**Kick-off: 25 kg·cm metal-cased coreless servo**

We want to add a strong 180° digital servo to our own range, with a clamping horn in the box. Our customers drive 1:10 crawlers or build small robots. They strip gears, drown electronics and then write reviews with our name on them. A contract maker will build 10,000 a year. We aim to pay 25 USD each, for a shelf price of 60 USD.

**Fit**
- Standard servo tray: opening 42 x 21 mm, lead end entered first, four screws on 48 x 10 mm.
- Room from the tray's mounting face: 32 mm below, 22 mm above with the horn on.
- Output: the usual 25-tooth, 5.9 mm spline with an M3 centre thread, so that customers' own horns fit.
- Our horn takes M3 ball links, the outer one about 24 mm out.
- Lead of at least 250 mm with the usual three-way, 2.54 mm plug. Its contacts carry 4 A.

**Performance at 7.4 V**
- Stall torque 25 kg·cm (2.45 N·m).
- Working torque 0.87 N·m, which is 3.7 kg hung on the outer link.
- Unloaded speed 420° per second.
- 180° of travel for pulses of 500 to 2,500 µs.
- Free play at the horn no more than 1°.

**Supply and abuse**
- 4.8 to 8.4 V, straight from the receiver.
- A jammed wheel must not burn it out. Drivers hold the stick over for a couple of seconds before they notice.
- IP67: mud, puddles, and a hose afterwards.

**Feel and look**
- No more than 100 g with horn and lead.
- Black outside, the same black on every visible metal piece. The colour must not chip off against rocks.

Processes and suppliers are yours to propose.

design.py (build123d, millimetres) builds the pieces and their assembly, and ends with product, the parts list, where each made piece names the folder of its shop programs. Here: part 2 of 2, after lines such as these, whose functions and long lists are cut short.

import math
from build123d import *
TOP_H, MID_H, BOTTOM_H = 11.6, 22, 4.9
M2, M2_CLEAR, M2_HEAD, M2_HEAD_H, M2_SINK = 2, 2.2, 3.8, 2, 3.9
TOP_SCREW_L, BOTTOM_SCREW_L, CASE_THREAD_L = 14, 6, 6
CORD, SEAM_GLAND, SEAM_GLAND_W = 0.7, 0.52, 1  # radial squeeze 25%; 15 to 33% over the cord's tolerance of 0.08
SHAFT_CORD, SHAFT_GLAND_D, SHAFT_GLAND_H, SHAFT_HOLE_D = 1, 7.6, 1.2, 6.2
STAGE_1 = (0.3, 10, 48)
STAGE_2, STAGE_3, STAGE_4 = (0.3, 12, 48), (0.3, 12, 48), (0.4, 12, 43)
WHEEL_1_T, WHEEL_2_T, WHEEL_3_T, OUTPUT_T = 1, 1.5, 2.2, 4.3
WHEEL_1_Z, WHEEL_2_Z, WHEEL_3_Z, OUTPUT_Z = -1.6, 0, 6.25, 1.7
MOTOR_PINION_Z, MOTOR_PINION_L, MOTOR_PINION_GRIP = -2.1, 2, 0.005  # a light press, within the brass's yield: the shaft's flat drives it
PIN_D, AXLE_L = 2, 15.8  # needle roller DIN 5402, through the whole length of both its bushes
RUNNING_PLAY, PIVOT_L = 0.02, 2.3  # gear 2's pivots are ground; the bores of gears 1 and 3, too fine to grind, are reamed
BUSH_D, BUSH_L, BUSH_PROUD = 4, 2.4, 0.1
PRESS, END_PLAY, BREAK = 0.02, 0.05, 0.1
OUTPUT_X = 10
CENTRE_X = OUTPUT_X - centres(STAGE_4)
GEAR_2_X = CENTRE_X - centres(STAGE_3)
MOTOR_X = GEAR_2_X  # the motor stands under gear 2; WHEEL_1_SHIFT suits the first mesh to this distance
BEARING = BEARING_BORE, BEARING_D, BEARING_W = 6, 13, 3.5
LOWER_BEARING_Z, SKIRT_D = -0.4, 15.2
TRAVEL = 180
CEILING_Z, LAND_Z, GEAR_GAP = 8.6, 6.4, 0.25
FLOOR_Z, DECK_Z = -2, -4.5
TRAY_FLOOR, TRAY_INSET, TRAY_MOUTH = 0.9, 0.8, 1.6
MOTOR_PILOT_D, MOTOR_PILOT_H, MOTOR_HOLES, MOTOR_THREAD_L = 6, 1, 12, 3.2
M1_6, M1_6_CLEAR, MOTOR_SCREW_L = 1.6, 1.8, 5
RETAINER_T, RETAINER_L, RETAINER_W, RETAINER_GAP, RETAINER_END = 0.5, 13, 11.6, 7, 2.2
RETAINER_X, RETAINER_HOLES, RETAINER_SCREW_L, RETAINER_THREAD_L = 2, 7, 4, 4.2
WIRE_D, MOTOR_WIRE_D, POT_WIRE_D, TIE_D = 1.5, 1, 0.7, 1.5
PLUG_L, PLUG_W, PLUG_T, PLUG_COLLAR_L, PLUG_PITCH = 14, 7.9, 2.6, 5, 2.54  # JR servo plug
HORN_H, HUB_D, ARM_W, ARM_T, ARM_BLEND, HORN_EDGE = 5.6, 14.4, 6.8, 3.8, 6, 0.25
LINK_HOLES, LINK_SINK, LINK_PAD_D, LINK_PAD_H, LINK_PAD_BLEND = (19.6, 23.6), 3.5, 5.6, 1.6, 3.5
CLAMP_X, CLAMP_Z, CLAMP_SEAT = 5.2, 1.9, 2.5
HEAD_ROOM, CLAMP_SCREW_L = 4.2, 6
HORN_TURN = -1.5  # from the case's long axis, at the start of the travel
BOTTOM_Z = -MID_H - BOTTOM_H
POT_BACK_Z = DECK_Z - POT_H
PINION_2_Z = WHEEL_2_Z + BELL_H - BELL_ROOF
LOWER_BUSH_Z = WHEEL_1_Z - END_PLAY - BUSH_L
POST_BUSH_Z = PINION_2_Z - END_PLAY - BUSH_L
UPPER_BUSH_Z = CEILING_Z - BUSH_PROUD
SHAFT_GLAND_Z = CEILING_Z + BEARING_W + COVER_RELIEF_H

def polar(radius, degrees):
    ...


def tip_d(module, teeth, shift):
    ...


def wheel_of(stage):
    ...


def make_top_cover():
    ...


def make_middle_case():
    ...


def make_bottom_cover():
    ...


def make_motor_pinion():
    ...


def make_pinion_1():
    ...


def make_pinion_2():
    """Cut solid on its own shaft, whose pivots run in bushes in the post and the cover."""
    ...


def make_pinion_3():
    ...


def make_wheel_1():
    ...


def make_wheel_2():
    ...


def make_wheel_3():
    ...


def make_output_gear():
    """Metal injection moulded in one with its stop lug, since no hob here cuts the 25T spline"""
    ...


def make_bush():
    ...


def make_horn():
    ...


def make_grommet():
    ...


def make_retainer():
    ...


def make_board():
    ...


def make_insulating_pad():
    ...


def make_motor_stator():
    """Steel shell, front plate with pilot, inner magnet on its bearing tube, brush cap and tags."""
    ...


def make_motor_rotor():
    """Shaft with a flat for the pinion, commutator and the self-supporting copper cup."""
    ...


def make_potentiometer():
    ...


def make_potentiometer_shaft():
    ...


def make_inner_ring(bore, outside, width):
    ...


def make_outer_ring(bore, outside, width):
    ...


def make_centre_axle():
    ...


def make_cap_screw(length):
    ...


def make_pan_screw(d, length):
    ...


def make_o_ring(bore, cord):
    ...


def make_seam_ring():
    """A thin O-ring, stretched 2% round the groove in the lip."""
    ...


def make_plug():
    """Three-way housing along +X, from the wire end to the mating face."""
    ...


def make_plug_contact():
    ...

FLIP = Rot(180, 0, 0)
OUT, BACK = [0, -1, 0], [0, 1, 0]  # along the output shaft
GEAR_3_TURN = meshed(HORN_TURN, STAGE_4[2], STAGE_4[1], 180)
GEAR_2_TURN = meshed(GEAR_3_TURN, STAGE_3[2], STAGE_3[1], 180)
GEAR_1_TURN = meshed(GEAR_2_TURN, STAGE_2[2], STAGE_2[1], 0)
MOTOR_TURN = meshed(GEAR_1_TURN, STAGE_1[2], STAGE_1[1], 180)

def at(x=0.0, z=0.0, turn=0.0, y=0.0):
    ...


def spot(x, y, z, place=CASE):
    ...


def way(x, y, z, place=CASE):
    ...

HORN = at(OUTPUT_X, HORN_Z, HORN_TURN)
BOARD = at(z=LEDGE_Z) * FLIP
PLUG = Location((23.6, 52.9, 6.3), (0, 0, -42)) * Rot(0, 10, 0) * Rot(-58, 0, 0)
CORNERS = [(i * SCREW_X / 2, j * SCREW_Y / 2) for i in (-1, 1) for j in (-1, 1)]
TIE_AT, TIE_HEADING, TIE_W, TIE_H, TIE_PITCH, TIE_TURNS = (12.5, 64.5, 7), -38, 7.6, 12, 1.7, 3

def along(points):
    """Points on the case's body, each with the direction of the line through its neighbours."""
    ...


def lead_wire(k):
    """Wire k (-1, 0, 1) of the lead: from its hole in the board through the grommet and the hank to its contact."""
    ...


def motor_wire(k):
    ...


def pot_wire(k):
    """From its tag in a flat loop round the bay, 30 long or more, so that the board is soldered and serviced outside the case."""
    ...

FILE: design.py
def twist_tie():
    """Three turns round the hank; one end stands off, the other curls back."""
    place, steps = Location(TIE_AT, (0, 0, TIE_HEADING)), 6
    turns = [(TIE_PITCH * (k / steps - TIE_TURNS / 2), TIE_W / 2 * math.cos(k * math.tau / steps), TIE_H / 2 * math.sin(k * math.tau / steps))
             for k in range(TIE_TURNS * steps + 1)]
    free_end = [(-6, 5.2, -1.5), (-4, 4.4, -2)]
    curl = [(3.4, 2, -5.2), (4.6, -2.4, -5), (6, -5.6, -1.5), (4.4, -4.8, 3), (3.4, -1.5, 6.2), (2.6, 2.4, 6.8)]
    return along([spot(*p, place) for p in free_end + turns[1:] + curl])


if __name__ == "__main__":
    bush, seam_ring, contact = make_bush(), make_seam_ring(), make_plug_contact()
    inner_ring, outer_ring = make_inner_ring(*BEARING), make_outer_ring(*BEARING)
    bush_places = [at(CENTRE_X, LOWER_BUSH_Z), *(at(x, UPPER_BUSH_Z + BUSH_L) * FLIP for x in (CENTRE_X, GEAR_2_X)), at(GEAR_2_X, POST_BUSH_Z)]
    top_screw, bottom_screw = make_cap_screw(TOP_SCREW_L), make_cap_screw(BOTTOM_SCREW_L)
    motor_screw, retainer_screw = make_pan_screw(M1_6, MOTOR_SCREW_L), make_pan_screw(M2, RETAINER_SCREW_L)
    assembly = Compound(children=[
        at() * make_middle_case(),  # Middle case-1
        at() * make_top_cover(),  # Top cover-1
        at(z=-MID_H) * make_bottom_cover(),  # Bottom cover-1
        *[at(x, TOP_H - M2_HEAD_H, y=y) * top_screw for x, y in CORNERS],  # Top screw
        *[at(x, BOTTOM_Z + M2_HEAD_H, y=y) * FLIP * bottom_screw for x, y in CORNERS],  # Bottom screw
        *[at(z=z) * seam_ring for z in (SEAM_GLAND_W / 2, -MID_H - SEAM_GLAND_W / 2)],  # Seam ring
        at(OUTPUT_X, SHAFT_GLAND_Z + SHAFT_GLAND_H / 2) * make_o_ring(BEARING_BORE, SHAFT_CORD),  # Shaft ring-1
        at(MOTOR_X, DECK_Z) * make_motor_stator(),  # Motor stator-1
        at(MOTOR_X, DECK_Z, MOTOR_TURN) * make_motor_rotor(),  # Motor rotor-1
        at(MOTOR_X, MOTOR_PINION_Z, MOTOR_TURN) * make_motor_pinion(),  # Motor pinion-1
        *[at(MOTOR_X, FLOOR_Z, y=side * MOTOR_HOLES / 2) * motor_screw for side in (-1, 1)],  # Motor screw
        at(CENTRE_X, WHEEL_1_Z, GEAR_1_TURN) * make_wheel_1(),  # First wheel-1
        at(CENTRE_X, WHEEL_1_Z, GEAR_1_TURN) * make_pinion_1(),  # First pinion-1
        at(GEAR_2_X, WHEEL_2_Z, GEAR_2_TURN) * make_wheel_2(),  # Second wheel-1
        at(GEAR_2_X, PINION_2_Z - PIVOT_L, GEAR_2_TURN) * make_pinion_2(),  # Second pinion-1
        at(CENTRE_X, WHEEL_3_Z, GEAR_3_TURN) * make_wheel_3(),  # Third wheel-1
        at(CENTRE_X, OUTPUT_Z, GEAR_3_TURN) * make_pinion_3(),  # Third pinion-1
        at(OUTPUT_X, 0, HORN_TURN) * make_output_gear(),  # Output gear-1
        at(CENTRE_X, LOWER_BUSH_Z) * make_centre_axle(),  # Centre axle-1
        *[place * bush for place in bush_places],  # Bush
        at(OUTPUT_X, CEILING_Z) * inner_ring,  # Upper bearing inner ring-1
        at(OUTPUT_X, CEILING_Z) * outer_ring,  # Upper bearing outer ring-1
        at(OUTPUT_X, LOWER_BEARING_Z) * inner_ring,  # Lower bearing inner ring-1
        at(OUTPUT_X, LOWER_BEARING_Z) * outer_ring,  # Lower bearing outer ring-1
        at(OUTPUT_X, DECK_Z) * make_potentiometer(),  # Potentiometer-1
        at(OUTPUT_X, DECK_Z, HORN_TURN) * make_potentiometer_shaft(),  # Potentiometer shaft-1
        at(RETAINER_X, POT_BACK_Z - RETAINER_T) * make_retainer(),  # Retainer-1
        *[at(RETAINER_X, POT_BACK_Z - RETAINER_T, y=side * RETAINER_HOLES / 2) * FLIP * retainer_screw for side in (-1, 1)],  # Retainer screw
        BOARD * make_board(),  # Control board-1
        at(z=BOTTOM_Z + TRAY_FLOOR) * make_insulating_pad(),  # Insulating pad-1
        at() * make_grommet(),  # Grommet-1
        HORN * make_horn(),  # Horn-1
        HORN * Location((CLAMP_X, -CLAMP_SEAT, CLAMP_Z), (90, 0, 0)) * make_cap_screw(CLAMP_SCREW_L),  # Clamp screw-1
        PLUG * make_plug(),  # Plug-1
        *[PLUG * Pos(0, k * PLUG_PITCH, 0) * contact for k in (-1, 0, 1)],  # Plug contact
    ])

    def made(folder, material, finish):
        return {"folder": folder, "material": material, "finish": finish}

    def thread(male, d, pitch, start, end):
        return {"male": male, "d": d, "pitch": pitch, "from": start, "to": end}

    def copies(name, count):
        return [f"{name}-{k + 1}" for k in range(count)]

    def put(names, origin, travel):
        return {"put": [names] if isinstance(names, str) else names, "from": origin, "travel": travel}

    def hinge(name, moves, x, **more):
        return {"name": name, "type": "hinge", "on": "case", "moves": moves, "at": spot(x, 0, 0), "axis": OUT, **more}

    def mesh(follows, drive, stage, *between):
        return {"follows": follows, "drive": drive, "ratio": -stage[2] / stage[1], "between": list(between)}

    def on_bush(x, z, size, d=BUSH_D):
        return {"at": [x, d / 2, round(z + BUSH_L / 2, 3)], "size": size}

    ANODISED, STEEL = ("aluminium 6061-T6", "#18181a anodised"), ("stainless steel 420", "stainless steel")
    MOTOR = "coreless DC motor 16 x 20, 7.4 V, 20200 rpm, 2 ohm, 3.5 mN m per A, flatted shaft"
    POT = "servo potentiometer 13 mm, 5 kOhm linear, 220 degrees, split flatted shaft"
    JR_PLUG = "JR servo plug, 3-way, 2.54 mm pitch, crimp contacts 4 A"
    BALL_BEARING = "ball bearing 618/6 open 6 x 13 x 3.5, chrome steel, static rating 440 N, greased"
    RATIO = math.prod(wheel / pinion for _, pinion, wheel in (STAGE_1, STAGE_2, STAGE_3, STAGE_4))
    MOTOR_RPM = 20200
    # At 7.4 V the winding, bridge and lead (2.08 ohm) pass 3.55 A: 12.4 mN m. The greased train (friction 0.1, 75%) makes that 2.56 N m.
    STALL, WORKING = 2.45, 0.87  # N m at the output
    LINK = spot(LINK_HOLES[1], 0, HORN_H, HORN)
    SWING = 20  # gear 1 is tilted so far to slide under the post
    slide_x, slide_z = polar(2.6, SWING)

    product = {
        "name": "25 kg cm coreless digital servo, 180 degrees, with clamping horn",
        "yearly": 10000,
        "pieces": {
            "Top cover": made("top_cover", *ANODISED),
            "Middle case": made("middle_case", *ANODISED),
            "Bottom cover": made("bottom_cover", *ANODISED),
            "Horn": made("horn", *ANODISED),
            "Output gear": made("output_gear", STEEL[0], "blackened steel"),  # chemical black, after grinding
            "Third wheel": made("wheel_3", *STEEL),
            "Third pinion": made("pinion_3", *STEEL),
            "Second wheel": made("wheel_2", *STEEL),
            "Second pinion": made("pinion_2", *STEEL),
            "First wheel": made("wheel_1", *STEEL),
            "First pinion": made("pinion_1", *STEEL),
            "Motor pinion": made("motor_pinion", "brass C360", "brass"),
            "Bush": made("bush", "phosphor bronze", "bronze"),
            "Retainer": made("retainer", "stainless steel 304", "stainless steel"),
            "Grommet": made("grommet", "silicone", "black rubber"),
            "Insulating pad": made("insulating_pad", "PET", "white plastic"),
            "Control board": made("control_board", "FR4", "green plastic"),
            "Motor stator": {"bought": MOTOR, "finish": "nickel", "material": "steel", "grams": 16,
                             "threads": [thread(False, M1_6, 0.35, [0, y, 0], [0, y, -MOTOR_THREAD_L]) for y in (-MOTOR_HOLES / 2, MOTOR_HOLES / 2)]},
            "Motor rotor": {"bought": MOTOR, "finish": "copper", "material": "copper", "grams": 2.5},
            "Potentiometer": {"bought": POT, "finish": "#2a5a8a plastic", "material": "PBT-GF30", "grams": 0.9},
            "Potentiometer shaft": {"bought": POT, "finish": "black plastic", "material": "PBT-GF30", "grams": 0.2},
            **{f"{which} bearing {ring} ring": {"bought": BALL_BEARING, "finish": "steel", "material": "bearing steel 100Cr6", "grams": grams}
               for which in ("Upper", "Lower") for ring, grams in (("inner", 0.5), ("outer", 1.4))},
            "Centre axle": {"bought": f"hardened and ground needle roller DIN 5402 {PIN_D} x {AXLE_L}", "finish": "steel", "material": "bearing steel 100Cr6"},
            # The screws that show are stainless, with the output gear's chemical black
            "Top screw": {"bought": f"ISO4762 M2x{TOP_SCREW_L}", "finish": "blackened steel", "material": "stainless steel 304"},
            "Bottom screw": {"bought": f"ISO4762 M2x{BOTTOM_SCREW_L}", "finish": "blackened steel", "material": "stainless steel 304"},
            "Clamp screw": {"bought": f"ISO4762 M2x{CLAMP_SCREW_L}", "finish": "blackened steel", "material": "stainless steel 304"},
            "Motor screw": {"bought": f"ISO7045 M1.6x{MOTOR_SCREW_L}", "finish": "stainless steel"},
            "Retainer screw": {"bought": f"ISO7045 M2x{RETAINER_SCREW_L}", "finish": "stainless steel"},
            "Shaft ring": {"bought": f"ORING {BEARING_BORE}x{SHAFT_CORD}", "finish": "black rubber", "material": "rubber NBR"},
            "Seam ring": {"bought": f"seam O-ring, NBR, bore 30, cord {CORD}", "finish": "black rubber", "material": "rubber NBR"},
            "Plug": {"bought": JR_PLUG, "finish": "black plastic", "material": "PA6", "grams": 0.25},
            "Plug contact": {"bought": JR_PLUG, "finish": "gold", "material": "phosphor bronze", "grams": 0.08},
        },
        "bodies": {
            "case": ["Middle case-1"],
            "output": ["Output gear-1", "Upper bearing inner ring-1", "Lower bearing outer ring-1",
                       "Potentiometer shaft-1", "Horn-1", "Clamp screw-1"],
            "gear 3": ["Third wheel-1", "Third pinion-1"],
            "gear 2": ["Second wheel-1", "Second pinion-1"],
            "gear 1": ["First wheel-1", "First pinion-1"],
            "rotor": ["Motor rotor-1", "Motor pinion-1"],
        },
        # Every screw is set with medium thread lock and every wire is soldered or crimped; neither is listed
        "joins": [
            ["Motor pinion-1", "Motor rotor-1", "press"],
            ["First pinion-1", "First wheel-1", "press"],
            ["Second pinion-1", "Second wheel-1", "press"],
            ["Third pinion-1", "Third wheel-1", "press"],
            ["Bush-1", "Middle case-1", "press"],
            ["Bush-2", "Top cover-1", "press"],
            ["Bush-3", "Top cover-1", "press"],
            ["Bush-4", "Middle case-1", "press"],
            ["Upper bearing outer ring-1", "Top cover-1", "press"],
            ["Lower bearing outer ring-1", "Output gear-1", "press"],
            ["Potentiometer-1", "Middle case-1", "glue"],  # peelable silicone takes up the play of its peg
            ["Control board-1", "Middle case-1", "glue"],  # peelable silicone
            ["Insulating pad-1", "Bottom cover-1", "glue"],  # self-adhesive
            ["Horn-1", "Output gear-1", "clamp"],  # the tail and centre holes stay empty
        ],
        "joints": [
            hinge("output", "output", OUTPUT_X, range=[0, TRAVEL]),
            hinge("gear 3", "gear 3", CENTRE_X),
            hinge("gear 2", "gear 2", GEAR_2_X),
            hinge("gear 1", "gear 1", CENTRE_X),
            hinge("rotor", "rotor", MOTOR_X),
        ],
        "couples": [
            mesh("gear 3", "output", STAGE_4, "Third pinion-1", "Output gear-1"),
            mesh("gear 2", "gear 3", STAGE_3, "Second pinion-1", "Third wheel-1"),
            mesh("gear 1", "gear 2", STAGE_2, "First pinion-1", "Second wheel-1"),
            mesh("rotor", "gear 1", STAGE_1, "Motor pinion-1", "First wheel-1"),
        ],
        "drives": [{"joint": "output", "by": ["Motor stator-1", "Motor rotor-1"], "rated": WORKING, "peak": STALL,
                    "speed": round(MOTOR_RPM * 6 / RATIO), "brake": False}],
        "tools": [{"on": "Horn-1", "at": LINK, "payload_kg": 3.7}],  # the working load at the outer link hole
        # Rail VBAT: 4.8 to 8.4 V from the receiver, limited to 3.7 A; plug pins 2 and 3, 22 AWG lead, board J1.
        # Rail +3V3: regulator U2 on the board, 10 mA; feeds the controller U1 and the potentiometer.
        # Motor: MOSFET bridge Q1 to Q4 (over 10 A; it drives and brakes) with gate driver U3, two 24 AWG wires from M1.
        # Motor current: shunt R7 to U1's PA7; U1 holds its mean to 3.7 A, and cuts the drive to a fifth after 2 s of stall or above 70 C.
        # Potentiometer: U1's analogue input PA3, three 30 AWG wires from RV1.
        # Command: pulses of 500 to 2500 us on plug pin 1, to U1's PA6. No holding brake, fan or stop button: unplugging stops it.
        "cables": [
            *[{"d": WIRE_D, "finish": "#1c1c1e plastic", "through": lead_wire(k)} for k in (-1, 0, 1)],
            *[{"d": MOTOR_WIRE_D, "finish": colour, "through": motor_wire(k)} for k, colour in enumerate(("red plastic", "black plastic"))],
            *[{"d": POT_WIRE_D, "finish": colour, "through": pot_wire(k)} for k, colour in enumerate(("red plastic", "white plastic", "black plastic"))],
            {"d": TIE_D, "finish": "black plastic", "through": twist_tie()},  # the hank's twist tie, which carries no current
        ],
        # Grease: 0.5 g of synthetic lithium-complex gear grease with MoS2, NLGI 2, for life; dosed at the steps below
        "order": [
            {"put": ["Middle case-1"]},
            put(["Bush-1", "Bush-4"], OUT, 15),  # grease their faces, and the bore of the one in the post
            {"group": "gear 1", "steps": [{"put": ["First wheel-1"]}, put("First pinion-1", OUT, 5)]},  # grease its bore and teeth
            {"put": ["@gear 1"], "turn": {"at": spot(CENTRE_X - tip_d(*wheel_of(STAGE_1)) / 2, 0, WHEEL_1_Z + WHEEL_1_T), "axis": [0, 0, -1], "angle": SWING},
             "path": [[slide_x, -slide_z, 0], [0, -16, 0]]},
            put("Centre axle-1", OUT, 20),
            {"group": "motor", "steps": [{"put": ["Motor stator-1", "Motor rotor-1"]}, put("Motor pinion-1", OUT, 5)]},
            put("@motor", BACK, 28),
            put(copies("Motor screw", 2), OUT, 20),
            put(["Potentiometer-1", "Potentiometer shaft-1"], BACK, 32),  # its three wires are on, and hang out of the bay
            put("Retainer-1", BACK, 18),
            put(copies("Retainer screw", 2), BACK, 22),
            put("Control board-1", BACK, 12),  # all wires are soldered to it outside the case; the lead already runs through the grommet
            put("Grommet-1", BACK, 8),
            put("Seam ring-2", BACK, 5),  # greased, and stretched into its groove
            {"group": "bottom", "steps": [{"put": ["Bottom cover-1"]}, put("Insulating pad-1", OUT, 10)]},
            put("@bottom", BACK, 10),
            put(copies("Bottom screw", 4), BACK, 12),
            {"group": "output", "steps": [{"put": ["Output gear-1"]}, put(["Lower bearing inner ring-1", "Lower bearing outer ring-1"], BACK, 5)]},
            put("@output", OUT, 12),  # grease its teeth and journal
            {"group": "gear 2", "steps": [{"put": ["Second wheel-1"]}, put("Second pinion-1", OUT, 7)]},
            put("@gear 2", OUT, 22),  # grease its teeth and pivots
            {"group": "gear 3", "steps": [{"put": ["Third wheel-1"]}, put("Third pinion-1", BACK, 5)]},
            put("@gear 3", OUT, 20),  # grease its bore, teeth and both end faces
            put("Seam ring-1", OUT, 22),  # greased, and stretched into its groove
            {"group": "top", "steps": [{"put": ["Top cover-1"]}, put(["Bush-2", "Bush-3", "Shaft ring-1"], BACK, 16),  # grease the ring
                                       put(["Upper bearing inner ring-1", "Upper bearing outer ring-1"], BACK, 15)]},
            put("@top", OUT, 22),
            put(copies("Top screw", 4), OUT, 18),
            put("Horn-1", OUT, 8),
            put("Clamp screw-1", way(0, -1, 0, HORN), 12),
            put(["Plug-1", *copies("Plug contact", 3)], [0, 0, 1], 15),  # it comes crimped on the lead, with the board
        ],
        "show": [
            {"move": {"output": TRAVEL / 2}, "seconds": 1},
            {"move": {"output": TRAVEL}, "seconds": 1},
            {"move": {"output": 45}, "seconds": 1.2},
            {"move": {"output": 135}, "seconds": 1},
            {"move": {"output": 0}, "seconds": 1.6},
        ],
        # Each bush is tight in its seat, and its bore closes by 0.01 at most
        "tolerances": {
            "Bush": {"features": [on_bush(0, 0, "js7", BUSH_D + PRESS)]},
            "Middle case": {"features": [on_bush(CENTRE_X, LOWER_BUSH_Z, "H7"), on_bush(GEAR_2_X, POST_BUSH_Z, "H7")]},
            "Top cover": {"features": [on_bush(x, UPPER_BUSH_Z, "H7") for x in (CENTRE_X, GEAR_2_X)]},
        },
        "spec": {
            "grams": 77,
            "volts": 7.4,
            "ip": 67,
            "mates": [["Horn-1", "M3"], ["Output gear-1", "M3"]],
            "loads": [{"joint": "output", "newton_metres": STALL}],
        },
    }
